**Hand-over note, customer visit**

The customer builds welding lines for makers of small steel tanks. They want a robotic arc welding cell: a six-axis arm and a positioner that turns the work under the torch. They build it into their own lines and add cabinets, welding source, wire drum and gas bottle. They would take 300 cells a year.

**The work.** A rolled shell, 316 mm diameter, 510 mm long, 3 mm wall, about 12 kg, loaded by hand. It has two pairs of ring ports, 112° apart round the shell; the ports of a pair are 166 mm apart. Each has a 76 mm ring seam, welded from above. The operator may re-lay the shell between pairs. Small cuts in its rims are allowed.

**Targets**
- Arm: 8 kg at the flange, nominal reach 1.4 m to the wrist centre, repeatability ±0.1 mm.
- Three main axes: at least 110°/s. First axis: at least ±150°.
- Positioner: 420 kg of work, one unbroken full turn, at least 80°/s. Work surface no higher than 650 mm.
- Welding: 350 A at 60 % arc time, 1.2 mm wire. No welding current through bearings.
- Hard stops on the three main axes. A run-on of the first must not break a main part.
- Positions survive a power cut.
- At most 450 kg without cabinets.
- Spatter and grinding dust all day.

**Must fit**
- Tool flange ISO 9409-1-40-4-M6.
- 16 mm fixtures on a 50 mm grid.
- M16 floor anchors.
- Some lines also tie the positioner to a frame at one end: four M16, 318 mm wide by 262 mm high, lower pair 78 mm above the floor, up to 5 kN pull each.

We have machining, grinding, gear cutting, sheet metal, welding, moulding, electronics and assembly in reach, with iron, aluminium and steel foundries, forges, heat treaters and coaters as suppliers.

**Design reasoning**

**Where the ports are**

I lay the shell on its side with one pair of ports uppermost. Their seams then stay within 125 mm of the table's axis. With the arm's first axis 790 mm away, it works between about 0.67 and 0.92 m out, well inside its reach.

The second pair of ports sits 112° round the shell. A tilting table could bring it up unaided. But 420 kg with its centre only 0.2 m off a tilt axis needs 420 × 9.81 × 0.2 = 824 N m, nearly three times what the table's own drive gives. The brief lets the operator re-lay the shell, so one vertical axis is enough. A pin in one cradle and two notches in that rim set the two positions. The price is a manual stop in every cycle.

**Holding 8 kg at full stretch**

The shoulder axis stands 170 mm ahead of the waist. The lower arm is 560 mm, and the forearm 640 mm with a 185 mm offset at the elbow. Reach is 170 + 560 + √(640² + 185²) = 1,396 mm.

The wire feeder can stand on the floor or ride on the elbow. From the floor, metres of liner would follow every move. On the elbow the torch cable is 800 mm long. The feeder and its bracket weigh about 7 kg, which costs the shoulder 7 × 9.81 × 0.56 = 38 N m with the forearm level, and more when it dips. I accept that.

On estimated masses, everything beyond the elbow comes to 50 kg with the load, and has a moment of 16 kg m about the elbow at worst. The elbow holds 157 N m. Its 750 W motor gives 2.39 × 121 × 0.8 = 230 N m. The shoulder holds (31 × 0.28 + 50 × 0.56 + 16) × 9.81 = 517 N m. Its 1.5 kW motor gives about 535 N m continuously and 1,500 N m at peak. Some 3 kg more at the elbow would use up that margin. So the castings from the elbow outward are aluminium A356; turret and lower arm are ductile iron.

The waist motor lifts no weight and only swings inertia: about 67 kg m² stretched out. A 1 kW motor through 118:1 gives 300 N m, which reaches 130°/s in half a second. The table uses the same motor, pinion and reducer. A 420 kg disc of 0.3 m radius and the table make 22 kg m², so 300 N m reaches 90°/s in 0.12 s.

In the wrist, roll has 33 N m, bend 40 and twist 11. The last holds 8 kg up to 140 mm off the twist axis, and the torch clamp sits 90 mm off. A bend motor in line with its reducer would reach 42 + 30 + 110 = 182 mm sideways from the forearm's middle; a cover over a belt ends at 99 mm. I lay it across the forearm, 150 mm behind the bend axis, and drive by belt. The forearm casting stays 140 mm wide.

**Getting current and wires through**

350 A at 60 % arc time heats like 350 × √0.6 = 271 A. Ten fine 10 mm² leads carry 27 A each through the arm. With motor and encoder wires they make a 31 mm bundle. A motor on the waist axis would push that bundle outside, so the reducer is hollow, the motor stands beside it, and a tube with a 44 mm bore lines the middle. Between its clamps the bundle has 630 mm free, which spreads ±170° to 270° a metre, or 500° if the 340 mm rise took it all. The leads' allowed twist is still to be checked against that.

The torch cable is 32 mm across. The roll reducer's bore is 29 mm, so the cable cannot pass inside without a larger reducer and wrist. It arches over the forearm, and the dressed wrist is held to roll ±120°, bend −30 to +90° and twist ±120°.

The torch stands on a laminate disc, the feeder on a laminate plate with insulating bushes. On the work side, current leaves through a copper ring under the table and two sprung brushes, ahead of the bearings.

**When an axis runs on**

Shoulder and elbow meet polyurethane buffers just past their travel. At the waist one pin meets one lug, about 1° past each limit. Full speed means 67 × 2.27² / 2 = 172 J. A hardened pin would pass the blow to the castings. I use soft S355, 22 mm thick, free over 35 mm. It starts to fold at about 22³ / 6 × 355 / 35 = 18 kN, and is then replaced.

**The table and its pedestal**

A 500 mm table would leave the 510 mm shell's rims overhanging, so it is 600 mm across flats. A solid one 99.5 mm deep would weigh 233 kg and bring the cell to about 560 kg. A 14.5 mm top on crossed 10 mm ribs and 12 mm skirts weighs about 65 kg. It has 104 bores on the 50 mm grid, with more in the skirts. They are reamed after welding, since welding would move them.

The drive stands upside down on a box of 12 mm plate with a 17.5 mm lid, and its motor hangs inside. Heights add up to 322 + 118 + 40 + 99.5 = 579.5 mm. One end of the box is a wider 20 mm plate that takes the frame bolts.

A cradle lies under each rim. A finger pinches the wall onto it: 5 N m on an M6 pulls about 4.2 kN, of which 19/62, or 1.3 kN, reaches the shell.

**Making 300 a year**

Sand casting suits the housings: curved, cored, and too few for dies. Each has draft, and about 3 mm of stock where it is machined. Both seats of the bend axis are bored in one set-up. Most flat pieces are laser-cut; hubs and rings are turned. The pinion is hobbed and case-hardened. Servos, reducers, belts, bearings, feeder, torch and collision mount are bought.

**Assembly and service**

The arm goes up joint by joint from the base. The harness comes late: its base end, with only contacts and lugs, is fed down the waist tube; the other ends go plugs first through hood, lower arm and elbow. Split glands then close round it. Both belts tension on slotted motor plates. The cycloidal reducers have a grease inlet on the motor side and an outlet beyond the output. A hatch opens the pedestal.

**Against the brief**

- Reach: 1,396 mm, so 1.4 m nominal, strictly 4 mm short.
- 8 kg at full stretch: to be tested. Estimated masses take 517 of the shoulder's 535 N m, and the harness is not in them. It must be added first; past 535 N m the shoulder needs a stronger motor.
- Repeatability: to be tested. The waist gears' 0.12 mm of play gives 0.12 / 80 / 32.54 × 1,396 = 0.06 mm at full reach; the reducers' lost motion comes on top and has to be worked in.
- Main axes 130°/s: met. The shoulder motor then turns at 3,055 rpm, just above its rated speed; at 110°/s it is below.
- First axis ±170° against ±150°: met.
- Table: ±360° and 90°/s against one turn and 80°/s, met. 420 kg: met for torque with the work centred; the load on the reducer's bearing is still to be checked, above all with off-centre work.
- Work surface 579.5 mm against 650: met.
- 350 A at 60 %: conductors sized for it; temperature to be tested, and the air-cooled torch's duty rating to be had from its maker. 1.2 mm wire: met, by the bought torch's tip. Current kept out of bearings: open until the customer confirms that the welding source does not earth its return side and the wire drum stands insulated.
- Stops: fitted on all three main axes. By estimate the waist pin bends at 18 to 32 kN, a third to a half of what breaks the lug. The waist run-on is to be tested.
- Power cut: met; lithium cells in base and pedestal keep the turn counts.
- Mass: 393 kg against 450, met.
- Dust and spatter: elbow and forearm covers close on gaskets; to be tested. Hood, connector plate and hatch have none in the model yet, and need them.
- Flange, grid, anchors and frame pattern: met. Frame bolts' 5 kN each: the plate bends at about 5,000 × 43 / (86 × 20² / 6) = 37 MPa at the lower pair, against 235 for S235; the upper pair, which sits 18 mm above the box's lid, the plate's welds and the floor anchors are still to be worked out.

Weak spots still open: the outside torch cable costs wrist travel. With the elbow folded far back, the feeder can meet the turret, and leaning far forward the arm can meet the table, so the controller needs barred zones there, not yet agreed with the customer. At the ends of elbow travel the cable loop bends to about 41 mm radius by estimate, where 45 mm is usual; the 385 mm loop must grow or the elbow's travel shrink, and then it needs a flex test.

design.py (build123d, millimetres) builds the pieces and their assembly, and ends with product, the parts list, where each made piece names the folder of its shop programs. Its other words: bodies: what moves as one, the first standing still; joins: how the copies of a body hold; joints: a tree, each at 0 in the pose drawn; couples: gears, screws, belts and cables; order: each copy with the way it comes from, and how far; show: about six seconds of the product at work; stands: false if it is held, hung or bolted down; mounted: what a wall, door or bench holds; carries: the load of its use; yearly: how many are made in a year; spec: the ratings, loads, sizes and flows of such a product; drives: what moves each axis; tools: tool points with their payload; harnesses: wires and cables with their ends, holds and runs, cut to length. Part 1 of 6:

FILE: design.py
"""Arc welding cell: a six-axis arm (8 kg, 1.4 m) with wire feeder and torch, and a one-axis positioner with an octagonal fixture table."""
import functools
import math
from typing import NamedTuple

from build123d import *


PX, NX, PY, NY, PZ, NZ = (1, 0, 0), (-1, 0, 0), (0, 1, 0), (0, -1, 0), (0, 0, 1), (0, 0, -1)
CENTRE = [(0, 0)]
CUT = Mode.SUBTRACT
PITCH = {3: 0.5, 4: 0.7, 5: 0.8, 6: 1, 8: 1.25, 10: 1.5, 12: 1.75, 16: 2}  # ISO 261, coarse
CLEAR = {3: 3.4, 4: 4.5, 5: 5.5, 6: 6.6, 8: 9, 10: 11, 12: 13.5, 16: 18}
HEAD = {3: 5.5, 4: 7, 5: 8.5, 6: 10, 8: 13, 10: 16, 12: 18, 16: 24}  # ISO 4762
HEX_KEY = {3: 2.5, 4: 3, 5: 4, 6: 5, 8: 6, 10: 8, 12: 10, 16: 14}


def facing(origin, out, x=None):
    """A place on a face, with z pointing out of the metal."""
    return Plane(origin, x_dir=x or (PY if out in (PX, NX) else PX), z_dir=out).location


def polar(r, angle):
    return r * math.cos(math.radians(angle)), r * math.sin(math.radians(angle))


def circle_of(pcd, count, start=0):
    return [polar(pcd / 2, start + 360 * k / count) for k in range(count)]


def grid(xs, ys):
    return [(x, y) for x in xs for y in ys]


def both(v):
    return -v, v


class Holes(NamedTuple):
    """Like holes in one face. kind: drill (through), blind (drilled), flat (flat floor), ream (through), dowel (reamed, blind), tap (blind), tap through."""
    on: Location
    at: list
    d: float
    depth: float
    kind: str = "drill"
    fine: float = 0

    @property
    def pitch(self):
        return self.fine or PITCH[self.d]

    def places(self, lift=0):
        return [self.on * Pos(x, y, lift) for x, y in self.at]

    def threads(self):
        return [{"male": False, "d": self.d, "pitch": self.pitch, "from": tuple(a.position), "to": tuple(b.position)} for a, b in zip(self.places(), self.places(-self.depth))]


class Bore(NamedTuple):
    """A stepped bore: (diameter, depth from the face, lead-in chamfer) for each step."""
    on: Location
    steps: list


class Slot(NamedTuple):
    """A slot for a key, along the x of a face, from the centre of its round end out through an edge."""
    on: Location
    start: float
    end: float
    depth: float = 4


class Reducer(NamedTuple):
    """A bought reducer. z runs from its output face toward the motor."""
    out_d: float
    body_d: float
    flange_d: float
    flange: tuple
    length: float
    case_at: list
    case_m: int
    out_at: list
    out_m: int
    out_depth: float
    grease_way: tuple = ()  # radius and angle at which its grease room opens in the output face

    @property
    def out_holes(self):
        return Holes(facing((0, 0, 0), NZ), self.out_at, self.out_m, self.out_depth, "flat")


class Outlet(NamedTuple):
    """The way by which spent grease leaves a reducer through the link on its output: an O-ring's seat, a drilling from there, and a plugged port."""
    seat: Holes
    way: Holes
    port: Holes
    cross: tuple = ()

    @property
    def holes(self):
        return self.seat, self.way, *self.cross, self.port


def grease_outlet(output, unit, deep, rim=0):
    """output: the reducer's place on the link. The port lies straight behind, or with a rim's radius, at the end of a cross drilling."""
    r, angle = unit.grease_way
    face = output * Rot(0, 0, angle) * Pos(r, 0)
    mouth = face * (facing((rim - r, 0, -deep), PX) if rim else facing((0, 0, -deep), NZ))
    seat, port = Holes(face, CENTRE, *OUTLET_SEAT, "flat"), Holes(mouth, CENTRE, 10, 12, "tap", 1)
    if not rim:
        return Outlet(seat, Holes(face, CENTRE, GREASE_WAY, deep), port)
    return Outlet(seat, Holes(face, CENTRE, GREASE_WAY + 1, deep + (GREASE_WAY + 1) / 2, "flat"), port, (Holes(mouth, CENTRE, GREASE_WAY, rim - r, "blind"),))


class Servo(NamedTuple):
    """A bought AC servo. z runs from its flange face toward the encoder. power and signal: the mouths of its two sockets."""
    frame: float
    length: float
    pilot: float
    pcd: float
    m: int
    shaft: float
    reach: float
    key: float
    plate: float
    end_thread: tuple
    power: Location
    signal: Location
    socket_foot: tuple = ()  # half width, z from and to, height over the axis

    @property
    def at(self):
        return circle_of(self.pcd, 4, 45)

    @property
    def end_hole(self):
        return Holes(facing((0, 0, -self.reach), NZ), CENTRE, *self.end_thread, "flat")


# ---- Axes and pose
ROBOT_AT = (95, 785)  # the waist axis, from the table's
SHOULDER_X, SHOULDER_Z = 170, 500
LOWER_ARM, ELBOW_OFFSET, FOREARM, WRIST = 560, 185, 640, 115
POSE = {"waist": 26, "shoulder": -43, "elbow": 25, "roll": -60, "bend": 57, "twist": 60, "table": 0}
LIMITS = {"waist": (-170, 170), "shoulder": (-85, 120), "elbow": (-165, 85), "roll": (-180, 180), "bend": (-135, 135), "twist": (-360, 360), "table": (-360, 360)}
# The torch's hose pack follows the wrist through the angles below, each axis regardless of the others; beyond them it would wind round the forearm.
TORCH_LIMITS = {"roll": (-120, 120), "bend": (-30, 90), "twist": (-120, 120)}
FLOOR = Location()
F0 = Pos(*ROBOT_AT) * Rot(0, 0, -90)
F1 = F0 * Rot(0, 0, POSE["waist"])
F2 = F1 * Pos(SHOULDER_X, 0, SHOULDER_Z) * Rot(0, POSE["shoulder"], 0)
F3 = F2 * Pos(0, 0, LOWER_ARM) * Rot(0, POSE["elbow"], 0)
F4 = F3 * Pos(0, 0, ELBOW_OFFSET) * Rot(POSE["roll"], 0, 0)
F5 = F4 * Pos(FOREARM, 0, 0) * Rot(0, POSE["bend"], 0)
F6 = F5 * Pos(WRIST, 0, 0) * Rot(POSE["twist"], 0, 0)
SIDE = facing((0, 0, 0), NY)  # sketches on it have the link's x and z
END = facing((0, 0, 0), PX)  # sketches on it have the link's y and z

# ---- Shop allowances
STOCK = 3  # on cast faces that are machined
DRAFT = 2
PRINT = 28  # how far a core reaches into the mould
LEAD = 0.5  # lead-in chamfer of seats
SKIM = 0.5  # ground off a plate's face once its weldment is whole
PLAY = 0.04  # off the diameter of a pilot
SLIP = 0.02  # on a hole or slot that slides over a dowel or key
KEY = 6  # at an axis' zero a slot in each of its two links takes one 6 mm setting key
GASKET, SQUEEZED = 1, 0.8
CLIP_LIFT = 2.1  # from a loop clamp's seat to its bundle

# ---- Bought drives
HOLLOW = Reducer(150, 182, 222, (28, 48), 68, circle_of(204, 8, 22.5), 10, circle_of(116, 9), 10, 20, (64, 140))  # size 50C, waist and table
SHOULDER = Reducer(130, 150, 183, (24, 42), 70, circle_of(167, 12, 15), 8, circle_of(104, 12, 15), 10, 20, (30, 90))  # size 60N
ELBOW = Reducer(94, 113, 133, (22, 38), 62, circle_of(123, 16), 5, [polar(38, s + 24 * k) for s in (0, 180) for k in range(-2, 3)], 8, 18, (37, 75))  # size 25N
ROLL = Reducer(76, 90, 115, (12, 21), 48, circle_of(102, 12, 15), 4, circle_of(57, 12), 4, 8)  # hollow size 25
BEND = Reducer(56, 70, 90, (18, 26), 30, circle_of(80, 8, 22.5), 4, circle_of(28, 8), 5, 10)  # size 20
TWIST = Reducer(44, 60, 80, (14, 21), 26, circle_of(71, 8, 22.5), 3, circle_of(17.5, 6), 4, 7)  # size 17
# Grease is pumped into each cycloidal reducer on its motor side, and drives the old grease out through the link on its output.
GREASE_WAY, OUTLET_RING, OUTLET_SEAT, PLUG_SUNK = 8, (12, 2), (16, 1.5), 1
KW_1000 = Servo(100, 164, 95, 115, 8, 19, 45, 6, 10, (6, 16), Pos(66, 0, 112), Pos(20, 0, 176), (13, 74, 100, 79))
KW_1500 = Servo(100, 183, 95, 115, 8, 19, 45, 6, 10, (6, 16), facing((68, 0, 60), PX), facing((54, 0, 165), PX), (14, 46, 74, 56))
KW_750 = Servo(80, 122, 70, 90, 6, 19, 35, 6, 8, (6, 16), facing((56, 0, 87), PX), facing((45, 0, 109), PX), (12, 68, 99, 44))
KW_200 = Servo(60, 110, 50, 70, 4, 11, 30, 4, 6, (4, 8), Pos(0, -5.5, 116), Pos(0, 5.5, 116))
KW_100 = Servo(40, 100, 30, 46, 4, 8, 25, 3, 5, (3, 8), facing((26, -5.5, 63), PX, PZ), facing((26, 5.5, 63), PX, PZ), (10.5, 55, 71, 26))  # its sockets lie under the wrist's bore
PILOT_HIGH = 3
MODULE, PINION_TEETH, CENTRE_TEETH, BACKLASH = 2, 22, 80, 0.12  # the backlash is the pair's: half comes off each gear
PINION_X = MODULE * (PINION_TEETH + CENTRE_TEETH) / 2
PINION_Z, PINION_FACE, PINION_LONG, PINION_HUB = 72.5, 17, 40.5, 34
KEYWAY_TO = 12.3  # DIN 6885, 6 x 6 key on a 19 shaft
MOTOR_Z = 118  # the hollow reducer's motor, from the output face
GEAR_Z, GEAR_BEARING_Z, TUBE_SEAL_Z = (74, 88), 89, 102
BEARING = (60, 78, 10)  # 61812
BEARING_SEAT, JOURNAL = BEARING[1] + 0.02, BEARING[0] + 0.01  # H7 and k5: only the inner ring is pressed. The outer one floats at the wrist, and is set in retaining compound at waist and table
WASHER = (6.4, 12, 1.6)  # ISO 7089, M6
PLATE_WASHER = (4.3, 9, 0.8)  # ISO 7089, M4: one bridges each slot of the two motor plates
BELT_PITCH, BELT_WIDE, PULLEY_HUB, PULLEY_LONG = 3, 9, 7.5, 20  # HTD 3M
BELT_Z = (PULLEY_HUB + PULLEY_LONG) / 2
PULLEY_TAP, SET_SCREW = Holes(facing((0, 10, PULLEY_HUB / 2), PY), CENTRE, 4, 5.5, "tap through"), (4, 4)
ROLL_TEETH, ROLL_CENTRES = (60, 40), 54.7  # belt 261-3M
BEND_TEETH, BEND_CENTRES = (30, 30), 150  # belt 390-3M

# ---- The hollow reducer's housing, in the reducer's coordinates: the same in turret and positioner
CASE_SEAT = facing((0, 0, HOLLOW.flange[1]), NZ)
MOTOR_SEAT = Pos(PINION_X, 0, MOTOR_Z)
GEAR_CHAMBER = Bore(CASE_SEAT, [(HOLLOW.body_d, 22, 1), (168, 42, 0), (BEARING_SEAT, 51, LEAD), (72, 62, LEAD), (54, 71, 0)])
O_CORD, O_GROOVE, O_FROM_SEAT = 2.5, (2, 3.4), 8  # squeezed by a fifth
PINION_WELL = Bore(MOTOR_SEAT, [(KW_1000.pilot, PILOT_HIGH + O_GROOVE[0], LEAD), (56, 56, 0)])  # an O-ring lies under the motor's pilot
CASE_TAPS = Holes(CASE_SEAT, HOLLOW.case_at, HOLLOW.case_m, 18, "tap")
MOTOR_TAPS = Holes(MOTOR_SEAT, KW_1000.at, KW_1000.m, 17, "tap")
TUBE_TAPS = Holes(facing((0, 0, 0), NZ), circle_of(65, 4, 45), 4, 10, "flat")
TUBE_HOLES = Holes(facing((0, 0, -4), NZ), TUBE_TAPS.at, CLEAR[4], 4)
TUBE_OUTSIDE = [(24, 121), (25, 118), (25, 0), (37.5, 0), (38, -0.5), (38, -4)]
TUBE_INSIDE = [(23, 121), (22, 120), (22, -2), (24, -4)]
MOTOR_RING, TUBE_RING = (KW_1000.pilot - 2 * O_CORD, O_CORD), (47, 2)  # O-rings: inner diameter and cord
TUBE_GROOVE = (TUBE_RING[0], 24, 26.7)
SCREW_SEAL, PLUG_SEAL = (6.2, 10, 1), (10.2, 14, 1)  # DIN 7603 A

# ---- Base
FOOT, FOOT_THICK, FOOT_HOLES, ANCHOR = 320, 22, 264, 16
BASE_R, BASE_HIGH, BASE_WALL = 152, 197, 10
DECK = (136, 156)
BOX_BACK, BOX_WIDE, BOX_HIGH = -203, 196, 170
BOX_ROOF = 18  # it carries the stop lug
WAIST_Z = DECK[1] - 4
WAIST_UNIT = Pos(0, 0, WAIST_Z) * Rot(0, 0, 112.5)
WAIST_OUTPUT = Pos(0, 0, WAIST_Z) * Rot(0, 0, -40)
WAIST_OUTLET = grease_outlet(WAIST_OUTPUT, HOLLOW, 8, BASE_R - 2)
DECK_UNDER = facing((0, 0, DECK[0]), NZ)
DECK_SEAT = Bore(Pos(0, 0, DECK[1]), [(HOLLOW.out_d, 4, LEAD), (80, 24, 0)])
DECK_HOLES = Holes(Pos(0, 0, WAIST_Z), HOLLOW.out_at, CLEAR[10], 20)
DECK_FACED, DECK_CORED = 210, 60
WAIST_CLIP = (31, 28, 6)  # the loop clamp at each end of the waist's free length: bundle, from there to its screw, thread
CLIP_SHEET, CLIP_FOOT, CLIP_LEG, CLIP_BRACKET_Y = 4, 26, 62, (-29.5, 6.5)  # its bracket
CLIP_BRACKET_TAP = Holes(facing((0, 0, CLIP_LEG - 7), NX, NZ), CENTRE, WAIST_CLIP[2], CLIP_SHEET, "tap through")
CLIP_FOOT_AT = grid([19], (-22, -1))
BASE_CLIP_TAPS = Holes(facing((-90, -20, DECK[0]), NZ), CLIP_FOOT_AT, 5, 10, "tap")  # the clamp's screw faces the connector window
BASE_EARTH_TAP = Holes(Pos(0, 0, DECK[1]), [(-80, -50)], 6, DECK[1] - DECK[0], "tap through")
EARTH_COLLAR = 5
ANCHOR_HOLES = Holes(facing((0, 0, 0), NZ), grid(both(FOOT_HOLES / 2), both(FOOT_HOLES / 2)), CLEAR[ANCHOR], FOOT_THICK)
ANCHOR_SEATS = Holes(Pos(0, 0, FOOT_THICK), ANCHOR_HOLES.at, 32, 2, "flat")
BASE_COVER = [(147, 85), (85, 147), (-85, 147), (-143, 89), (-198, 89)]  # half of its outline; it keeps the harness off the floor
BASE_COVER_SEAT, BASE_COVER_THICK, BASE_COVER_SINK = facing((0, 0, 3.5), NZ), 3, 9.2
BASE_COVER_TAPS = Holes(BASE_COVER_SEAT, grid(both(109), both(109)), 4, 9, "tap")
BASE_COVER_HOLES = Holes(Pos(0, 0, BASE_COVER_THICK), BASE_COVER_TAPS.at, CLEAR[4], BASE_COVER_THICK)
PANEL_SEAT = facing((BOX_BACK, 0, 83), NX, NY)
PANEL, PANEL_WINDOW = (168, 152, 4), (134, 134, 12)
PANEL_TAPS = Holes(PANEL_SEAT, grid(both(76), (-62, 0, 62)), 5, 9.5, "tap")
HAN_AT, HAN_CUTOUT, HAN_HOLES = grid(both(46), [-4]), (35, 65), grid(both(16), both(41.5))  # Han 10 B bulkhead housing
PANEL_TOP = Pos(0, 0, PANEL[2])
HAN_TAPS = Holes(PANEL_TOP, [(x + u, y + v) for x, y in HAN_AT for u, v in HAN_HOLES], 4, PANEL[2], "tap through")
WELD_HOLE, WELD_NOSE = Holes(PANEL_TOP, [(0, 46)], 30.4, PANEL[2]), (4, 18)  # keyed cut-out of a 70-95 panel socket, EN 60974-12
CONTROL_TAP = Holes(PANEL_TOP, [(0, -30)], 16, PANEL[2], "tap through", 1.5)
GAS_TAP = Holes(PANEL_TOP, [(0, -2)], 12, PANEL[2], "tap through", 1)
BOARD, BOARD_Y, BOARD_LIFT = (120, 26, 1.6), -51, 10
BOARD_HOLES = grid(both(55), [0])
CELL_X, CELL_HOLES = 6, [(-2.75, -6), (-49.25, 6)]  # the AA holder's plus pin, and its rivet holes from there
BOARD_TAPS = Holes(PANEL_TOP, [(x, BOARD_Y) for x, _ in BOARD_HOLES], 3, PANEL[2], "tap through")
# The waist's stop is a soft steel pin in a polyurethane sleeve, which meets a lug on the base 1 degree past each limit.
# A run-on at full speed, 172 J, bends the pin at 18 to 32 kN, a third to a half of what breaks the lug; the pin is then changed.
STOP_R, WAIST_PIN, WAIST_SLEEVE = 175, (22, 98), (30, 22)
STOP_LUG = (196, 26, 6)  # its outer end, its width and the radius at its root
BASE_ZERO = Slot(Pos(0, 0, BASE_HIGH) * Rot(0, 0, 45), 132, 156)
LUG_TAB, LUG_PALM = (22, 6), 3  # a welding terminal's tab, and the cable lug on each of its sides

# ---- Turret
TURRET_R, TURRET_Z, TURRET_TOP = BASE_R, WAIST_Z + HOLLOW.flange[1], WAIST_Z + MOTOR_Z
RIM_TOP, RIM_TAIL, RIM_TANGENT = 216, 24, 120  # the rim leaves its circle at this angle, and runs out to the tail
DRUM_STEP, DRUM_R = (145, 228), (140, 137)  # the step over the rim: radius and top; the drum at its foot and its top
TURRET_FACED = (-123, 44, -146, 180)  # x and y limits of the machined top
MOTOR_PAD = [(-120, 0), (44, 0), (40, 66), (-6, 174), (-115, 130)]
TAIL_BACK, TAIL_TOP, TAIL_WIDE = -180, 335, 140  # the raised block behind the drum, which takes the two rear lifting eyes
TAIL = [(-112, 204), (-171, 204), (TAIL_BACK, 280), (TAIL_BACK, TAIL_TOP), (-134, TAIL_TOP)]
LIFT_SEATS = Holes(facing((TAIL_BACK, 0, 305), NX), grid(both(40), [0]), 32, 3, "flat")  # for two M12 swivel lifting eyes
LIFT_TAPS = Holes(LIFT_SEATS.on * Pos(0, 0, -LIFT_SEATS.depth), LIFT_SEATS.at, 12, 22, "tap")
COLUMN = [(210, 52, 136, -62, 62), (275, 64, 162, -70, 50), (340, 68, 198, -72, 34), (405, 70, 236, -72, 22), (470, 78, 260, -72, 16)]  # z, x from and to, y from and to
COLUMN_POCKET = [(82, 284), (150, 284), (206, 384), (84, 400)]
JOINT_Y, OUTPUT_Y = -78, -84  # the housings' rims and the reducers' output faces at shoulder and elbow
SHOULDER_R, SHOULDER_MOTOR_Y = 101, 20
SHOULDER_RIM = facing((SHOULDER_X, JOINT_Y, SHOULDER_Z), NY)
SHOULDER_MOTOR = facing((SHOULDER_X, SHOULDER_MOTOR_Y, SHOULDER_Z), PY, PZ)
SHOULDER_BORE = Bore(SHOULDER_RIM, [(185, 36, 0), (SHOULDER.body_d, 66, 1), (130, 74, 0)])
SHOULDER_TAPS = Holes(SHOULDER_RIM * Pos(0, 0, -36), SHOULDER.case_at, SHOULDER.case_m, 19, "tap")
SHOULDER_PILOT = Bore(SHOULDER_MOTOR, [(KW_1500.pilot, 4, LEAD), (47, 15, LEAD), (36, 28, 0)])
SHOULDER_MOTOR_TAPS = Holes(SHOULDER_MOTOR, KW_1500.at, KW_1500.m, 17, "tap")
LIFT_BOSS, LIFT_BOSS_Y, LIFT_BOSS_TOP = 44, -16, 613  # for the third lifting eye: the folded arm's centre of gravity lies between it and the rear two
FRONT_LIFT_SEAT = Holes(Pos(SHOULDER_X, LIFT_BOSS_Y, LIFT_BOSS_TOP), CENTRE, LIFT_SEATS.d, LIFT_SEATS.depth, "flat")
FRONT_LIFT_TAP = Holes(FRONT_LIFT_SEAT.on * Pos(0, 0, -LIFT_SEATS.depth), CENTRE, LIFT_TAPS.d, LIFT_TAPS.depth, "tap")
STOP_PAD = [(-98, -88), (-50, -88), (50, -152), (38, -181), (-98, -174)]  # from the shoulder axis
STOP_BLOCK, STOP_THICK = [(-133, -67), (-55, -84), (55, -153), (38, -180), (-94, -172), (-98, -116), (-133, -100)], 56
STOP_RIDGE, STOP_FACES, SHOULDER_BUFFER = (-56, -89, 35), [(12, -56), (32, 105)], (40, 25, 12)  # each face's slope and its buffer's place on it
STOP_SEATS = [Pos(*STOP_RIDGE) * Rot(0, 0, -slope) * facing((along, 0, 0), PY) for slope, along in STOP_FACES]  # the arm's flanks meet the buffers squarely, 2 degrees past its limits
BUFFER_TAPS = [Holes(seat, CENTRE, 8, 14, "tap") for seat in STOP_SEATS]
STOP_TAPS = Holes(SHOULDER_RIM, [(-58, -122), (-70, -154), (-24, -156)], 12, 26, "tap through")
STOP_DOWELS = Holes(SHOULDER_RIM, [(-81, -104), (4, -160)], 16, 18, "dowel")
STOP_HOLES = Holes(facing((0, 0, 0), NZ), [(x, -y) for x, y in STOP_TAPS.at], CLEAR[12], STOP_THICK)
STOP_BORES = Holes(STOP_HOLES.on, [(x, -y) for x, y in STOP_DOWELS.at], STOP_DOWELS.d + SLIP, STOP_THICK, "ream")
STOP_SINKS = Holes(Pos(0, 0, STOP_THICK), STOP_TAPS.at, 20, 13, "flat")
SHOULDER_GREASE = Holes(SHOULDER_MOTOR, [(0, 59)], 10, 25, "tap through", 1)  # inlet
TURRET_UNDER = facing((0, 0, TURRET_Z), NZ)
PIN_MOUTH_Z, STOP_NOSE = 230, (48, 290)  # the pin is free to bend over 35 above the lug; the width and top of the nose that holds it
WAIST_STOP = Holes(facing((STOP_R, 0, PIN_MOUTH_Z), NZ), CENTRE, WAIST_PIN[0], 45, "dowel")
WAIST_STOP_SEAT = Holes(WAIST_STOP.on * Pos(0, 0, 4), CENTRE, 32, 4, "flat")
PIN_GROOVE = (18, 26, 34)  # for the set screw, from the socket's mouth
PIN_OUTSIDE = [((WAIST_PIN[0] - PLAY) / 2 - lead, WAIST_STOP.depth - z) for lead, z in ((1, 0), (0, 1), (0, WAIST_PIN[1] - 1), (1, WAIST_PIN[1]))]
PIN_TAP = Holes(facing((STOP_R + STOP_NOSE[0] / 2, 0, PIN_MOUTH_Z + sum(PIN_GROOVE[1:]) / 2), PX), CENTRE, 8, 14, "tap through")
PIN_SCREW = (8, 12)
TURRET_ZEROS = [Slot(TURRET_UNDER * Rot(0, 0, -45), 142, 158), Slot(SHOULDER_RIM, 90, 108)]
WAIST_GREASE = Holes(Pos(0, 0, TURRET_TOP), [(-70, -16)], 10, 29, "tap through", 1)  # inlet
HOOD, HOOD_CENTRE, HOOD_WALL = (82, 118, 165), (-2, -25), 5
COWL_R, COWL_X, COWL_Y, COWL_CORNER, COWL_ROUND = 134, (-88, 35), -44, 20, 10  # the hood's rounded cheek, which leads the harness forward to the shoulder
COWL_ROOF = (208, 92, -64)  # radius, and the x and z of its centre
OUTLET_AT, OUTLET_TURN, OUTLET_WALL = (14, -107, 86), -38, 12
LOOP_THREAD, LOOP_GLAND = 40, (30.4, 46, 32, 9)  # the glands of both loops: bore, flats, height and stud
HOOD_TAPS = Holes(Pos(0, 0, TURRET_TOP), [(-74, -37), (14, 41), (23, -116)], 5, 10, "tap")
HOOD_EAR = 8
HOOD_HOLES = Holes(facing((0, 0, 0), NZ), [(x, -y) for x, y in HOOD_TAPS.at], CLEAR[5], HOOD_EAR)
HOOD_OUTLET = Holes(Pos(*OUTLET_AT) * Rot(0, 0, OUTLET_TURN) * END, CENTRE, LOOP_THREAD, OUTLET_WALL, "tap through", 1.5)
HOOD_OUTLET_SEAT = 56
HOOD_GLANDS = Holes(Pos(0, 0, HOOD[2]), grid([HOOD_CENTRE[0]], (HOOD_CENTRE[1] + 24, HOOD_CENTRE[1] - 24)), 32, 9, "tap through", 1.5)  # one a motor, so that each M23 plug passes an empty hole
TURRET_CLIP_TAPS = Holes(HOOD_TAPS.on * Rot(0, 0, -25) * Pos(WAIST_CLIP[0] / 2 + CLIP_LIFT, -WAIST_CLIP[1]), CLIP_FOOT_AT, 5, 10, "tap")  # the clamp grips the harness on the waist axis

# ---- Lower arm
ARM_IN, ARM_OUT, ARM_WALL = -80, -146, 8
ARM_PARTING = -116
BEAM = [(40, -68, 80), (135, -52, 80), (230, -44, 74), (325, -48, 65), (420, -56, 56), (515, -50, 48)]  # z, x from and to
BEAM_Y, BEAM_ROUND = (ARM_OUT + 2, ARM_IN - 6), 18
HUBS = [(0, 98, 76, 31, SHOULDER), (LOWER_ARM, 70, 57, 25, ELBOW)]  # z, radius, the recess's radius and depth
ARM_PILOTS = [Bore(facing((0, ARM_IN, z), PY), [(unit.out_d, ARM_IN - OUTPUT_Y, LEAD)]) for z, _, _, _, unit in HUBS]
ARM_FLOORS = [Bore(facing((0, ARM_OUT + deep - STOCK, z), NY), [(2 * recess - 20, STOCK, 0)]) for z, _, recess, deep, _ in HUBS]
ARM_HOLES = [Holes(facing((0, ARM_OUT + deep, z), NY), unit.out_at, CLEAR[unit.out_m], OUTPUT_Y - ARM_OUT - deep) for z, _, _, deep, unit in HUBS]
ARM_OUTLETS = [grease_outlet(facing((0, OUTPUT_Y, z), PY), unit, OUTPUT_Y - ARM_OUT - deep) for z, _, _, deep, unit in HUBS]
PORT_SLOPES = (40, 50)
ARM_PORTS = [Pos(12, -129, 152) * Rot(180 - PORT_SLOPES[0], 0, 0), Pos(-4, -130, 412) * Rot(PORT_SLOPES[1], 0, 0)]
SCOOP, SCOOP_DEEP = 64, 68  # a slotted socket, 60 across, goes down over the gland
FEED_PAD = (36, (-4, 442))  # joins the upper gland's boss to the inner wall, so that a riser there feeds it
PORT_SCOOPS = [Bore(port * Pos(0, 0, SCOOP_DEEP), [(SCOOP, SCOOP_DEEP, 0)]) for port in ARM_PORTS]
PORT_TAPS = [Holes(port, CENTRE, LOOP_THREAD, 12, "tap through", 1.5) for port in ARM_PORTS]
CORE_HOLES = Holes(facing((0, BEAM_Y[1], 0), PY, NX), [(-14, 215), (-4, 370)], 40, ARM_WALL + 1, "flat")
ARM_RECESS, RECESS_DEEP = [(-36, 487), (34, 487), (-4, 428)], 3
ARM_ZEROS = [Slot(ARM_PILOTS[0].on, 88, 106), Slot(ARM_PILOTS[1].on * Rot(0, 0, 180), 60, 78)]

# ---- Elbow housing
ELBOW_R, ELBOW_MOTOR_Y = 75, 6
EGG, EGG_LOW, EGG_DROP, EGG_WALL = 73, 54, 51, 6  # the section round the roll axis and its motor
ELBOW_BACK, NOSE_R, NOSE_END = -10, 70, 185
ELBOW_NECK = [(-6, 30), (30, 5), (68, 18), (134, 106), (140, 150), (-6, 150)]
BACK_RIM = [(0, 263), (72, 254), (78, 185), (62, 86), (0, 77.5), (-62, 86), (-78, 185), (-72, 254)]
SIDE_BOX, BOX_Y, LID = [(40, 108), (106, 108), (106, 238), (6, 238)], -112, 6
PAD_Z, PAD_X, PAD_WIDE = 264, (0, 114), 80
ELBOW_RIM = facing((0, JOINT_Y, 0), NY)
ELBOW_MOTOR = facing((0, ELBOW_MOTOR_Y, 0), PY, PZ)
ELBOW_BORE = Bore(ELBOW_RIM, [(135, 32, 0), (ELBOW.body_d, 58, 1), (104, 63, 0)])
ELBOW_TAPS = Holes(ELBOW_RIM * Pos(0, 0, -32), ELBOW.case_at, ELBOW.case_m, 15.5, "tap")
ELBOW_PILOT = Bore(ELBOW_MOTOR, [(KW_750.pilot, 4, LEAD), (47, 14, LEAD), (36, 25, 0)])
ELBOW_MOTOR_TAPS = Holes(ELBOW_MOTOR, KW_750.at, KW_750.m, 14, "tap")
ELBOW_GREASE = Holes(ELBOW_MOTOR, [(0, 48)], 10, 27, "tap through", 1)  # inlet
STOP_PIN, PIN_TIGHT, PIN_DEEP, BUFFER = (16, 70), 0.04, 44, (26, 28)  # a hardened pin in the casting, under a polyurethane cap
ELBOW_STOPS = Holes(ELBOW_RIM, [(101, 58), (47, 82)], STOP_PIN[0], PIN_DEEP, "dowel")  # the arm meets them within 1 degree past its limits
STOP_BOSS = 40
ROLL_X = 160  # the roll reducer's output face
NOSE = facing((NOSE_END, 0, ELBOW_OFFSET), PX)
NOSE_BORE = Bore(NOSE, [(126, 46, 0), (ROLL.body_d, 70, LEAD)])
ROLL_TAPS = Holes(NOSE * Pos(0, 0, -46), ROLL.case_at, ROLL.case_m, 12.5, "tap")
ELBOW_ZEROS = [Slot(ELBOW_RIM * Rot(0, 0, 180), 64, 82), Slot(NOSE, 60, 76)]
BULKHEAD_X, LEDGE_X, PLATE = 117, 78, 5
BACK = facing((ELBOW_BACK, 0, 0), NX, NY)
BACK_TAPS = Holes(BACK, [(-61, 243), (61, 243), (-51, 96), (51, 96)], 5, 11, "tap")
LEDGE = facing((LEDGE_X, 0, ELBOW_OFFSET - EGG_DROP), NX, NY)
LEDGE_TAPS = Holes(LEDGE, grid(both(37.5), both(10)), 4, 10, "tap")
LEDGE_SEAT = Bore(LEDGE * Pos(0, 0, STOCK), [(94, STOCK, 0)])
ROLL_MOTOR_AT = (0, EGG_DROP - ROLL_CENTRES)
ROLL_PLATE_TAPS = Holes(Pos(*ROLL_MOTOR_AT, PLATE), KW_200.at + [(0, 41)], 4, PLATE, "tap through")
LID_SEAT = facing((0, BOX_Y, 0), NY)
LID_TAPS = Holes(LID_SEAT, [(46, 115), (98, 116), (98, 230), (17, 230)], 4, 9.5, "tap")
LID_OUTLET = Holes(Pos(0, 0, LID), [(68, 143)], LOOP_THREAD, LID, "tap through", 1.5)
LID_SOCKET = Holes(Pos(0, 0, LID), [(74, 198)], 20, LID, "tap through", 1.5)
PAD_TAPS = Holes(Pos(0, 0, PAD_Z), grid((56, 100), both(28)), 6, 12, "tap")
PAD_HOLE = Holes(Pos(0, 0, PAD_Z), [(25, 14)], 40, 26, "flat")
GROMMET_HOLES = [((3, -9.4), 17.6), ((3, 9.4), 17.6), ((-12, 0), 6)]  # two sets of welding leads and the gas hose
ELBOW_GLAND = Holes(facing((26, 77, ELBOW_OFFSET), PY), CENTRE, 32, 12, "tap through", 1.5)  # an M17 plug passes
GLAND_BOSS = 48
MOTOR_COVER, COVER_FLANGE, COVER_WALL = 195, 8, 4
MOTOR_COVER_HOLES = Holes(facing((0, 0, 0), NZ, NX), BACK_TAPS.at, CLEAR[5], COVER_FLANGE)
MOTOR_COVER_SEATS = Holes(Pos(0, 0, COVER_FLANGE), BACK_TAPS.at, 14, 2, "flat")
BREATHER_TAP = Holes(facing((70, ELBOW_OFFSET, 150), PX), CENTRE, 5, 5, "tap through")

# ---- Forearm
FLANGE_X, FOREARM_REAR, HALF_THICK, HALF_WIDE, CHEEK_R, FORK_HALF = (187, 203), 280, 45, 70, 55, 47
FORK_ROOT = [(530, 49), (570, 9)]  # x, z of the wedge that the wrist swings up to
NECK_R, NECK_BORE, RIB_Y = 31, 38, (29, 38)
WINDOW_HALF, ROOM_HALF = 31.5, 39
BEND_MOTOR_X, BEND_PLATE_Y, BEND_OUTPUT_Y = FOREARM - BEND_CENTRES, -62, -42
HUB_AT = [polar(55.5, s + a) for s in (90, 270) for a in (-22.5, -7.5, 7.5, 22.5)]
FOREARM_BACK = facing((FLANGE_X[0], 0, 0), NX)
FOREARM_PILOT = Bore(FOREARM_BACK, [(80, 4, LEAD)])
FOREARM_HOLES = Holes(FOREARM_BACK, HUB_AT, CLEAR[6], 20)
FOREARM_DOWEL = Holes(FOREARM_BACK, [(-52, 0)], 6 + SLIP, 8, "dowel")
FOREARM_ZEROS = [Slot(FOREARM_BACK, 65, 76), Slot(facing((FOREARM, 0, CHEEK_R), PZ, NY), -58, -42, 7)]
HEAD_FLAT = 45.5  # inner edge of the milled seat under the flange screws
CHEEKS = [facing((0, -HALF_WIDE, 0), NY), facing((0, HALF_WIDE, 0), PY)]
COVER_AT = [(FOREARM_REAR + 6, 0), *grid((429, 546), both(39)), (FOREARM + 50, 0)]
COVER_TAPS = [Holes(cheek, COVER_AT, 4, 9, "tap") for cheek in CHEEKS]
BEND_BORE = Bore(CHEEKS[0] * Pos(FOREARM, 0), [(91, 10, 0), (BEND.body_d, 25, LEAD)])
BEND_TAPS = Holes(CHEEKS[0] * Pos(FOREARM, 0, -10), BEND.case_at, BEND.case_m, 14, "tap through")
SUPPORT_BORE = Bore(CHEEKS[1] * Pos(FOREARM, 0), [(BEARING_SEAT, 15.5, LEAD), (72, 25, 0)])  # 0.5 deeper than the bearing, so that the reducer alone places the wrist
PLATE_POCKET = (428, 584, 67, 6.5)  # x from and to, width, corner radius
BEND_PLATE = facing((BEND_MOTOR_X, BEND_PLATE_Y, 0), NY)
BEND_PLATE_SIZE = (110, 64)
BEND_LEDGE_TAPS = Holes(BEND_PLATE, grid(both(46), both(22)), 4, 16, "tap through")
BEND_PLATE_TAPS = Holes(Pos(0, 0, PLATE), KW_200.at, 4, PLATE, "tap through")
JACK_BLOCK, JACK_X = (10, 36, 10), 64
JACK_TAPS = Holes(BEND_PLATE, grid([JACK_X], both(11)), 4, 8, "tap")
JACK_HOLES = Holes(Pos(0, 0, JACK_BLOCK[2]), grid([0], both(11)), CLEAR[4], JACK_BLOCK[2])
JACK_THREAD = Holes(facing((JACK_BLOCK[0] / 2, 0, 4.5), PX), CENTRE, 4, JACK_BLOCK[0], "tap through")
CLIP_TAPS = Holes(CHEEKS[1], [(412, 13.5), (586, 34)], 5, 8, "tap")
FOREARM_CLIP, CHEEK_CLIP = (8, 13.5), (5, 12)  # the bundle, and from there to the screw; the second leads it into the wrist's coil on a tangent
BELT_COVER, WIRE_COVER, COVER_SEAT = (28, 18), (20.5, 42), 6  # each cover's height and the slope of its flank
COVER_HOLES = Holes(facing((0, 0, 0), NZ), COVER_AT, CLEAR[4], COVER_SEAT + 1)
NOTCH = 10
NOTCHES = [((x, y), (x, y + math.copysign(14, y)) if y else (x + math.copysign(14, x - FOREARM), y)) for x, y in COVER_AT]  # from each screw outward
HUB_OUTSIDE = [(39.5, 30), (40 - PLAY / 2, 29.5), (40 - PLAY / 2, 27), (61.5, 27), (62, 26.5), (62, -3)]
HUB_INSIDE = [(34.5, 30), (34, 29.5), (34, 10), (14, 10), (13.5, 9.5), (13.5, 0), (ROLL.out_d / 2, 0), (ROLL.out_d / 2, -2.5), (ROLL.out_d / 2 + LEAD, -3)]
HUB_HOLES = Holes(Pos(0, 0, 10), ROLL.out_at, CLEAR[4], 10)
HUB_TAPS = Holes(Pos(0, 0, 27), HUB_AT, 6, 16, "tap")
HUB_DOWEL = Holes(HUB_TAPS.on, FOREARM_DOWEL.at, 6, 9, "dowel")
GUIDE_OUTSIDE = [(12.9, 88), (13.3, 86), (13.3, 15), (13.85, 11), (13.85, 0), (17, 0), (17, -3)]
GUIDE_GROOVE = (26.95, 0, 10.2)  # leaves a barb that snaps behind the hub
GUIDE_INSIDE = [(12.3, 88), (11.5, 87), (11.5, -1), (13.5, -3)]

# ---- Wrist
WRIST_R, WRIST_HALF, WRIST_NOSE, WRIST_NOSE_R = 52, 45, 66, 41
WRIST_ROOM = [(0, -42), (22, -42), (29.5, -26), (29.5, WRIST_NOSE + 40), (0, WRIST_NOSE + 40)]
WRIST_SIDES = [facing((0, -WRIST_HALF, 0), NY), facing((0, WRIST_HALF, 0), PY)]
WRIST_FRONT = facing((WRIST_NOSE, 0, 0), PX)
WRIST_PILOT = Bore(WRIST_SIDES[0], [(BEND.out_d, 3, LEAD)])
WRIST_HOLES = Holes(WRIST_SIDES[0] * Pos(0, 0, -3), BEND.out_at, CLEAR[BEND.out_m], 18)
WRIST_WALL = 10  # from the bend reducer's output to the milled seat of its screws' heads
RING_SEAT = Bore(WRIST_SIDES[1], [(66, 3, LEAD), (38, WRIST_HALF - BEND_OUTPUT_Y - WRIST_WALL, 0)])
SETTING_BORE = Holes(facing((0, BEND_OUTPUT_Y + WRIST_WALL, 0), PY), CENTRE, 18, WRIST_WALL)  # bored with the ring's seat; the reducer's pilot is centred on it
RING_TAPS = Holes(WRIST_SIDES[1] * Pos(0, 0, -3), circle_of(46, 4, 45), 3, 8, "tap")
ADAPTER_SEAT = Bore(WRIST_FRONT, [(62, 4, LEAD)])
ADAPTER_TAPS = Holes(WRIST_FRONT, TWIST.case_at, TWIST.case_m, 10, "tap")
RING_OUTSIDE = [(29.5, 28), (JOURNAL / 2, 27.5), (JOURNAL / 2, 13), (33 - PLAY / 2, 13), (33 - PLAY / 2, 0.5), (32.5, 0)]
RING_INSIDE = [(27, 28), (26.5, 27.5), (26.5, 5), (19.5, 5), (19, 4.5), (19, 0)]
RING_GROOVE = (57, 23, 25.15)  # DIN 471, 60 x 2
RING_HOLES = Holes(Pos(0, 0, 5), RING_TAPS.at, CLEAR[3], 5)
RING_POST_TAP, RING_POST_LONG = Holes(RING_HOLES.on, [(0, -23)], 3, 5, "tap through"), 25
WRIST_ZERO = Slot(facing((0, 0, WRIST_R), PZ, PY), 36, 52)
ADAPTER_ZERO, FLANGE_ZERO = Slot(facing((0, 0, 0), NZ, NX), 37, 46, 10), Slot(Rot(0, 0, 180), 22, 31, 10)
ADAPTER_OUTSIDE = [(39.5, 14), (40, 13.5), (40, 0), (31 - PLAY / 2, 0), (31 - PLAY / 2, -2.5), (30.5, -3)]
TWIST_X = WRIST - 14  # the twist reducer's output face
TWIST_RING, TWIST_MOTOR_RING = (TWIST.body_d - 2 * O_CORD, O_CORD), (34, 1.5)  # O-rings under the twist reducer's spigot and its motor's flange keep the grease in
ADAPTER_FLOOR = TWIST_X - TWIST.length - WRIST_NOSE - O_GROOVE[0]
ADAPTER_GROOVE = (sum(TWIST_MOTOR_RING) / 2, 2, 1.2)  # in the motor face: mean radius, width and depth
ADAPTER_INSIDE = [(30.5, 14), (TWIST.body_d / 2, 13.5), (TWIST.body_d / 2, ADAPTER_FLOOR), (KW_100.pilot / 2, ADAPTER_FLOOR), (KW_100.pilot / 2, -2.5), (15.5, -3)]
ADAPTER_HOLES = Holes(facing((0, 0, 0), NZ), TWIST.case_at, CLEAR[3], 14)
TWIST_MOTOR = facing((0, 0, -3), NZ)
TWIST_MOTOR_TAPS = Holes(TWIST_MOTOR, KW_100.at, KW_100.m, ADAPTER_FLOOR - TWIST_MOTOR.position.Z, "tap through")  # the thread locker seals them
GENERATOR_Z, END_WASHER = 12.5, (3.2, 12, 1)  # the wave generator stands 0.5 over the shaft's end, so that the end screw draws it onto the shoulder
TOOL_FLANGE_OUTSIDE = [(24.5, 0), (25, -0.5), (25, -16.5)]  # ISO 9409-1-40-4-M6
TOOL_FLANGE_INSIDE = [(13, 0), (12.5, -0.5), (12.5, -9.5), (5, -9.5), (5, -14), (TWIST.out_d / 2, -14), (TWIST.out_d / 2, -16), (22.5, -16.5)]
TOOL_TAPS = Holes(FLOOR, circle_of(40, 4, 45), 6, 14, "tap through")
TOOL_DOWEL = Holes(FLOOR, [(20, 0)], 6, 16.5, "ream")
TOOL_FLANGE_HOLES = Holes(Pos(0, 0, -9.5), TWIST.out_at, CLEAR[TWIST.out_m], 4.5)

# ---- Torch and its mount
INSULATOR = 14
INSULATOR_OUTSIDE = [(37.5, INSULATOR), (38, INSULATOR - 0.5), (38, 0), (12.45, 0), (12.45, -2.5), (12, -3)]
INSULATOR_HOLES = Holes(Pos(0, 0, INSULATOR), TOOL_TAPS.at, CLEAR[6], INSULATOR)
INSULATOR_SINKS = Holes(Pos(0, 0, INSULATOR), TOOL_TAPS.at, 13, 9.5, "flat")
INSULATOR_DOWEL = Holes(Pos(0, 0, INSULATOR), TOOL_DOWEL.at, 6.05, INSULATOR, "ream")
INSULATOR_TAPS = Holes(Pos(0, 0, INSULATOR), circle_of(62, 4), 5, INSULATOR, "tap through")
SMALL_DOWEL = (5, 12)
MOUNT_PILOT = Bore(Pos(0, 0, INSULATOR), [(20, 3, LEAD)])
MOUNT_DOWEL = Holes(Pos(0, 0, INSULATOR), [polar(31, 22.5)], SMALL_DOWEL[0], 7, "dowel")
MOUNT_END, MOUNT_AT = 105, grid([0], both(10))
BAR, BAR_WIDE, BAR_TAIL = 16, 24, 26
TORCH_SLOPE, NECK_BEND = 12, 35
TORCH = Pos(138, 0, 90) * Rot(0, TORCH_SLOPE, 0)  # the clamp's middle, x along the torch
TORCH_D, CLAMP_D, CLAMP_LONG, CLAMP_FOOT, SEAT_THICK, SLIT = 36, 50, 30, 36, 8, 2
BAR_HOLES = Holes(facing((MOUNT_END, 0, 0), NX), MOUNT_AT, CLEAR[6], BAR)
BAR_DOWELS = Holes(BAR_HOLES.on, grid(both(6.5), [0]), SMALL_DOWEL[0], 7, "dowel")
SEAT_AT = grid([9.5], both(6))
SEAT_HOLES = Holes(TORCH * Pos(0, 0, -CLAMP_FOOT), SEAT_AT, CLEAR[5], SEAT_THICK)
SEAT_DOWELS = Holes(SEAT_HOLES.on, grid([-10], both(6.5)), SMALL_DOWEL[0], 6, "dowel")
CLAMP_BORE = Bore(END * Pos(0, 0, CLAMP_LONG / 2), [(TORCH_D, CLAMP_LONG, LEAD)])
CLAMP_TAPS = Holes(facing((0, 0, -CLAMP_FOOT), NZ), SEAT_AT, 5, 10, "tap")
CLAMP_DOWELS = Holes(CLAMP_TAPS.on, SEAT_DOWELS.at, SMALL_DOWEL[0] + SLIP, 7, "dowel")
CLAMP_KEYWAY = Slot(facing((-CLAMP_LONG / 2, 0, 0), NX, PZ), -22, -12, 5)  # for the key on the torch's collar
PINCH_AT, PINCH_EAR = grid(both(7), [33]), (39, 8)
PINCH_HOLES = Holes(Pos(0, 0, PINCH_EAR[1]), PINCH_AT, CLEAR[5], PINCH_EAR[1])
PINCH_TAPS = Holes(Pos(0, 0, -SLIT / 2), PINCH_AT, 5, PINCH_EAR[1] - SLIT / 2, "tap through")
NECK_START, NECK_STRAIGHT, NECK_RADIUS, NECK_THREAD = 42, 104, 60, 24
NECK_END = Pos(NECK_STRAIGHT, 0, -NECK_RADIUS) * Rot(0, NECK_BEND, 0) * Pos(0, 0, NECK_RADIUS)
NECK_SEAT = END * Pos(0, 0, CLAMP_LONG / 2 + 13)
NECK_COLLAR, NOZZLE_SEAT, TIP_SEAT = 3, NECK_END * END * Pos(0, 0, 44), NECK_END * END * Pos(0, 0, 68)
TORCH_TAIL = -190
TORCH_CABLE, TORCH_LEADS, TORCH_COVER = 800, 6, "conduit 24"  # 32 across; cut for the flange straight down, so its slack lies to the far side

# ---- Wire feeder, in the elbow's coordinates
BRACKET, BRACKET_X, BRACKET_Y = 8, (-112, 116), (-70, 100)
BRACKET_HOLES, BRACKET_SINK = Holes(Pos(0, 0, BRACKET), PAD_TAPS.at, CLEAR[6], BRACKET), 13.8  # countersunk, so that the feeder slides over them
FEEDER_SHEET, FEEDER_BUSH = 4, (14, 11.5, 24, 3)  # the insulating plate; each bolt's bush: diameter, length, and its collar's
FEEDER_Z = PAD_Z + BRACKET + FEEDER_SHEET
FEEDER_BOLTS = grid((-88, 52), [82])  # two M10, 140 apart
SHEET_HOLES = Holes(Pos(0, 0, FEEDER_SHEET), FEEDER_BOLTS, FEEDER_BUSH[0] + 0.5, FEEDER_SHEET)
SHEET_WINDOW = Bore(Pos(*PAD_HOLE.at[0], FEEDER_SHEET), [(PAD_HOLE.d + 8, FEEDER_SHEET, 0)])
FEEDER_SIDE = [(-98, 304), (52, 304), (86, 504), (72, 528), (-77, 536), (-89, 502)]
FEEDER_Y = (-80, 22, 66)  # louvred side, middle, door side
DOOR_SEAM = [(38, 200), (38, 432), (10, 432), (10, 600)]
COVER_SCREW = Holes(facing((30, FEEDER_Y[0] + 2.5, 328), NY), CENTRE, 4, 9, "flat")
WIRE_Y, WIRE_Z, ROLLS_X = 12, 400, -20
WIRE_LINE, FEEDER_FLOOR = END * Pos(WIRE_Y, WIRE_Z), FEEDER_SIDE[0][1] + 3
FEEDER_LUGS = facing((42, 16, WIRE_Z - 30), PY, NZ)
EURO_X, EURO_THREAD = 92, 33  # face of the Euro torch socket, EN 60974-12, M33 x 2

# ---- Positioner
PEDESTAL_X, PEDESTAL_HALF, PEDESTAL_TOP, WALL, TOP_PLATE = (-150, 245), 116, 322, 12, 18 - SKIM
WALL_HIGH = PEDESTAL_TOP - TOP_PLATE - WALL
SOLE_X, SOLE_HALF, SOLE_WINDOW = -158, 187, (-118, 205, 97)
SOLE_HOLES = grid((-113, 206), both(148))
UPRIGHT, UPRIGHT_HIGH, UPRIGHT_HOLES = 20, 395, grid(both(159), (78, 340))
EDGE_ROUND = 8
RATING_PLATE, RATING_AT = (70, 40, 1), Pos(-100, 272, WALL)
RATING_HOLES = Holes(RATING_AT, grid(both(RATING_PLATE[0] / 2 - 4), both(RATING_PLATE[1] / 2 - 4)), 2, 6, "blind")
TOP_WINDOW = (-74, 160, 58)
HOUSING_AT = [polar(100, a) for a in range(60, 301, 60)]
HOUSING_PINS, BIG_DOWEL = grid([0], both(96)), (10, 30)
RETURN_HOLE = (205, -40)
RETURN_SOCKET_TAP = Holes(Pos(0, 0, WALL), [(72, 20)], 20, WALL, "tap through", 1.5)

DRIVE_TAP = Holes(Pos(0, 0, WALL), [(-40, 80)], 25, WALL, "tap through", 1.5)
SIGNAL_TAP = Holes(Pos(0, 0, WALL), [(-40, 30)], 16, WALL, "tap through", 1.5)
WALL_EARTH_TAP = Holes(Pos(0, 0, WALL), [(-40, 150)], 6, WALL, "tap through")
WALL_BOARD = Pos(-96, 100, WALL) * Rot(0, 0, -90)  # the table's battery board, beside the hatch
WALL_BOARD_TAPS = Holes(WALL_BOARD, BOARD_HOLES, 3, 6, "tap")
HATCH_WINDOW, HATCH_RIM, HATCH_THICK = (8, 178, 28, 264), 18, 3  # the way to the table's motor, screws and grease inlet
HATCH_TAPS = Holes(facing((0, 0, 0), NZ), grid((-2, 188), (-36, -146, -256)), 6, WALL, "tap through")
TABLE_UNIT = facing((0, 0, PEDESTAL_TOP + MOTOR_Z), NZ)
HOUSING_R, HOUSING_LOBE, HOUSING_LUG, HOUSING_PARTING = 116, (166, 62), 140, 84
LUG_HOLES = Holes(Pos(0, 0, HOUSING_PARTING + 7), grid(both(19), both(128)), 8, 14)
HOUSING_TAPS = Holes(Pos(0, 0, MOTOR_Z), HOUSING_AT, 10, 20, "tap")
HOUSING_DOWELS = Holes(HOUSING_TAPS.on, HOUSING_PINS, BIG_DOWEL[0], 16, "dowel")
HOUSING_GREASE = Holes(Pos(0, 0, MOTOR_Z), [(-58, -28)], 10, 29, "tap through", 1)  # inlet
BRUSH_X, BRUSH_BLOCK = 143, (34, 90, 46)
BLOCK_TAPS = Holes(CASE_SEAT, grid([BRUSH_X], both(12)), 6, 12, "tap")
BLOCK_HOLES = Holes(Pos(0, 0, BRUSH_BLOCK[2]), grid([0], both(12)), CLEAR[6], BRUSH_BLOCK[2])
BLOCK_SINKS = Holes(BLOCK_HOLES.on, BLOCK_HOLES.at, 13, 17.5, "flat")
HOLDER_TAPS = Holes(BLOCK_HOLES.on, grid([0], both(36)), 6, 16, "tap")
TURNTABLE_OUTSIDE = [(45.5, 44), (46 - PLAY / 2, 43.5), (46 - PLAY / 2, 40), (111, 40), (112, 39), (112, 22), (84.9, 22), (84.9, -3), (84, -4)]
TURNTABLE_INSIDE = [(40, 12), (40, 0), (HOLLOW.out_d / 2, 0), (HOLLOW.out_d / 2, -3.5), (75.5, -4)]  # a blind pocket over the cable tube: nothing falls from the table into the pedestal
TURNTABLE_HOLES = Holes(Pos(0, 0, 40), HOLLOW.out_at, CLEAR[10], 40)
TURNTABLE_SINKS = Holes(TURNTABLE_HOLES.on, HOLLOW.out_at, 18, 16, "flat")
TABLE_OUTLET = grease_outlet(facing((0, 0, 0), NZ), HOLLOW, 31, 112.5)
TABLE_AT = grid(both(25), both(75)) + grid(both(75), both(25))  # under bores of the top, which the driver passes
TURNTABLE_TAPS = Holes(TURNTABLE_HOLES.on, TABLE_AT, 8, 16, "tap")
TABLE_DOWEL = Holes(TURNTABLE_HOLES.on, [(0, 76)], BIG_DOWEL[0], 16, "dowel")
RETURN_TAPS = Holes(facing((0, 0, 22), NZ), circle_of(200, 6), 6, 12, "tap")
HOUSING_ZERO, TURNTABLE_ZERO = Slot(CASE_SEAT * Rot(0, 0, 180), 110, 123, 8), Slot(RETURN_TAPS.on * Rot(0, 0, 180), 108, 118, 8)
RETURN_R, RETURN_HIGH = 115, 20
RETURN_OUTSIDE = [(RETURN_R - 1, RETURN_HIGH), (RETURN_R, RETURN_HIGH - 1), (RETURN_R, 1), (RETURN_R - 1, 0)]
RETURN_INSIDE = [(86, RETURN_HIGH), (85, RETURN_HIGH - 1), (85, 0)]
RETURN_HOLES = Holes(Pos(0, 0, RETURN_HIGH), RETURN_TAPS.at, CLEAR[6], RETURN_HIGH)

# ---- Table (16 mm fixture system), clamps and work
TABLE, TABLE_TOP, TABLE_DEEP, TOP_THICK, SKIRT = 600, 580 - SKIM, 100 - SKIM, 15 - SKIM, 12
BORE, GRID, TOP_ROUND, BORE_LEAD = 16.05, 50, 3, 1
TABLE_SIDE = TABLE * math.tan(math.pi / 8)
GRID_LINES, LINE_DEEP = [GRID * k for k in range(-5, 6)], 0.5
TOP_BORES = Holes(Pos(0, 0, TOP_THICK), [(x, y) for x, y in grid(*[[GRID * (k + 0.5) for k in range(-6, 6)]] * 2) if abs(x) + abs(y) <= 7 * GRID], BORE, TOP_THICK, "ream")
SKIRT_HIGH = TABLE_DEEP - TOP_THICK
SKIRT_BORES = Holes(Pos(0, 0, SKIRT), grid([GRID * (k + 0.5) for k in range(-2, 2)], (TABLE_DEEP - 1.5 * GRID, TABLE_DEEP - GRID / 2)), BORE, SKIRT, "ream")
RIB, RIB_AT, HUB_PLATE, HUB_THICK = 10, 100, 240, 18 - SKIM
RIB_HIGH = SKIRT_HIGH - HUB_THICK
RIB_SCALLOP = 30  # what falls through the middle bores is blown out here
HUB_PILOT = Bore(facing((0, 0, 0), NZ, NX), [(92, HUB_THICK, LEAD)])  # cut from below, where the adapter's spigot enters
HUB_PLATE_HOLES = Holes(HUB_PILOT.on, TABLE_AT, CLEAR[8], HUB_THICK)
HUB_PLATE_DOWEL = Holes(HUB_PILOT.on, TABLE_DOWEL.at, BIG_DOWEL[0] + SLIP, HUB_THICK, "ream")
TANK_D, TANK_LONG, TANK_WALL, TANK_Y = 316, 510, 3, GRID / 2
# A cradle lies under each rim, and each finger presses the shell's wall straight onto it.
REST, REST_X, CRADLE_R, CRADLE_ROOT = (48, 60, 39), 234, TANK_D / 2 + 1, 36.5
REST_DOWELS = Holes(facing((0, 0, 0), NZ), [(4.5 * GRID - REST_X, 0)], 16, 25, "dowel")  # one spigot, as on the system's prisms: the cradle turns on it until it beds on the shell
INDEX_IN = 4.5  # one cradle has a pin, and that rim a notch opposite each pair of ports, so that either pair is welded uppermost; the other rim is free
REST_INDEX = Holes(Pos(0, 0, CRADLE_ROOT + 1), [(TANK_LONG / 2 - INDEX_IN - REST_X, 0)], 6, 14, "dowel")
TANK_Z = TABLE_TOP + CRADLE_ROOT + TANK_D / 2
BOSS_X, BOSS_ANGLES, SEAM_ANGLE, BOSS_BORE = 83, (0, 112), -118, 44  # angles from the top, toward the front
BOSS = [(0, 16), (37, 16), (38, 15), (38, 10), (37, 9), (31, 9), (31, 3), (38, -6), (0, -6)]
POST, POST_BELOW = (12, 30), 40
POST_HIGH = POST_BELOW + CRADLE_ROOT + TANK_WALL + 0.3
POST_BORE = Holes(Pos(0, 0, POST[0]), [(0, POST_BELOW - GRID / 2)], CLEAR[10], POST[0])
POST_ARM = (70, 38)  # from which height it reaches how far over the table
POST_TAP = Holes(facing((0, POST_HIGH, -24), PY), CENTRE, 6, POST_HIGH - POST_ARM[0], "tap through")
POST_NUT = (40, 20, 10)  # it bridges the bore, and the table's top keeps it from turning
POST_NUT_TAP = Holes(Pos(0, 0, POST_NUT[2]), CENTRE, 10, POST_NUT[2], "tap through")
FINGER, FINGER_HEEL, FINGER_SLIDE = (72, 20, 10), 22, 30  # slack, it slides back clear of the shell
FINGER_RELIEF = (-16, 36, 1)  # from the heel on the post to the toe on the work, and its depth: the screw draws both down


# ======== Features

def outline(points, radius=0):
    clockwise = sum(a[0] * b[1] - a[1] * b[0] for a, b in zip(points, points[1:] + points[:1])) < 0
    with BuildSketch() as sketch:
        with BuildLine():
            Polyline(*(points[::-1] if clockwise else points), close=True)
        make_face()
        if radius:
            fillet(sketch.vertices(), radius)
    return sketch.sketch


def oblong(x0, x1, y0, y1, radius=0):
    return outline([(x0, y0), (x1, y0), (x1, y1), (x0, y1)], radius)


def discs(d, at=CENTRE):
    with BuildSketch() as sketch:
        with Locations(*at):
            Circle(d / 2)
    return sketch.sketch


def hexagon(flats):
    with BuildSketch() as sketch:
        RegularPolygon(flats / 2, 6, major_radius=False)
    return sketch.sketch


def grown(shape, by):
    with BuildSketch() as sketch:
        add(shape)
        offset(amount=by, kind=Kind.INTERSECTION)
    return sketch.sketch
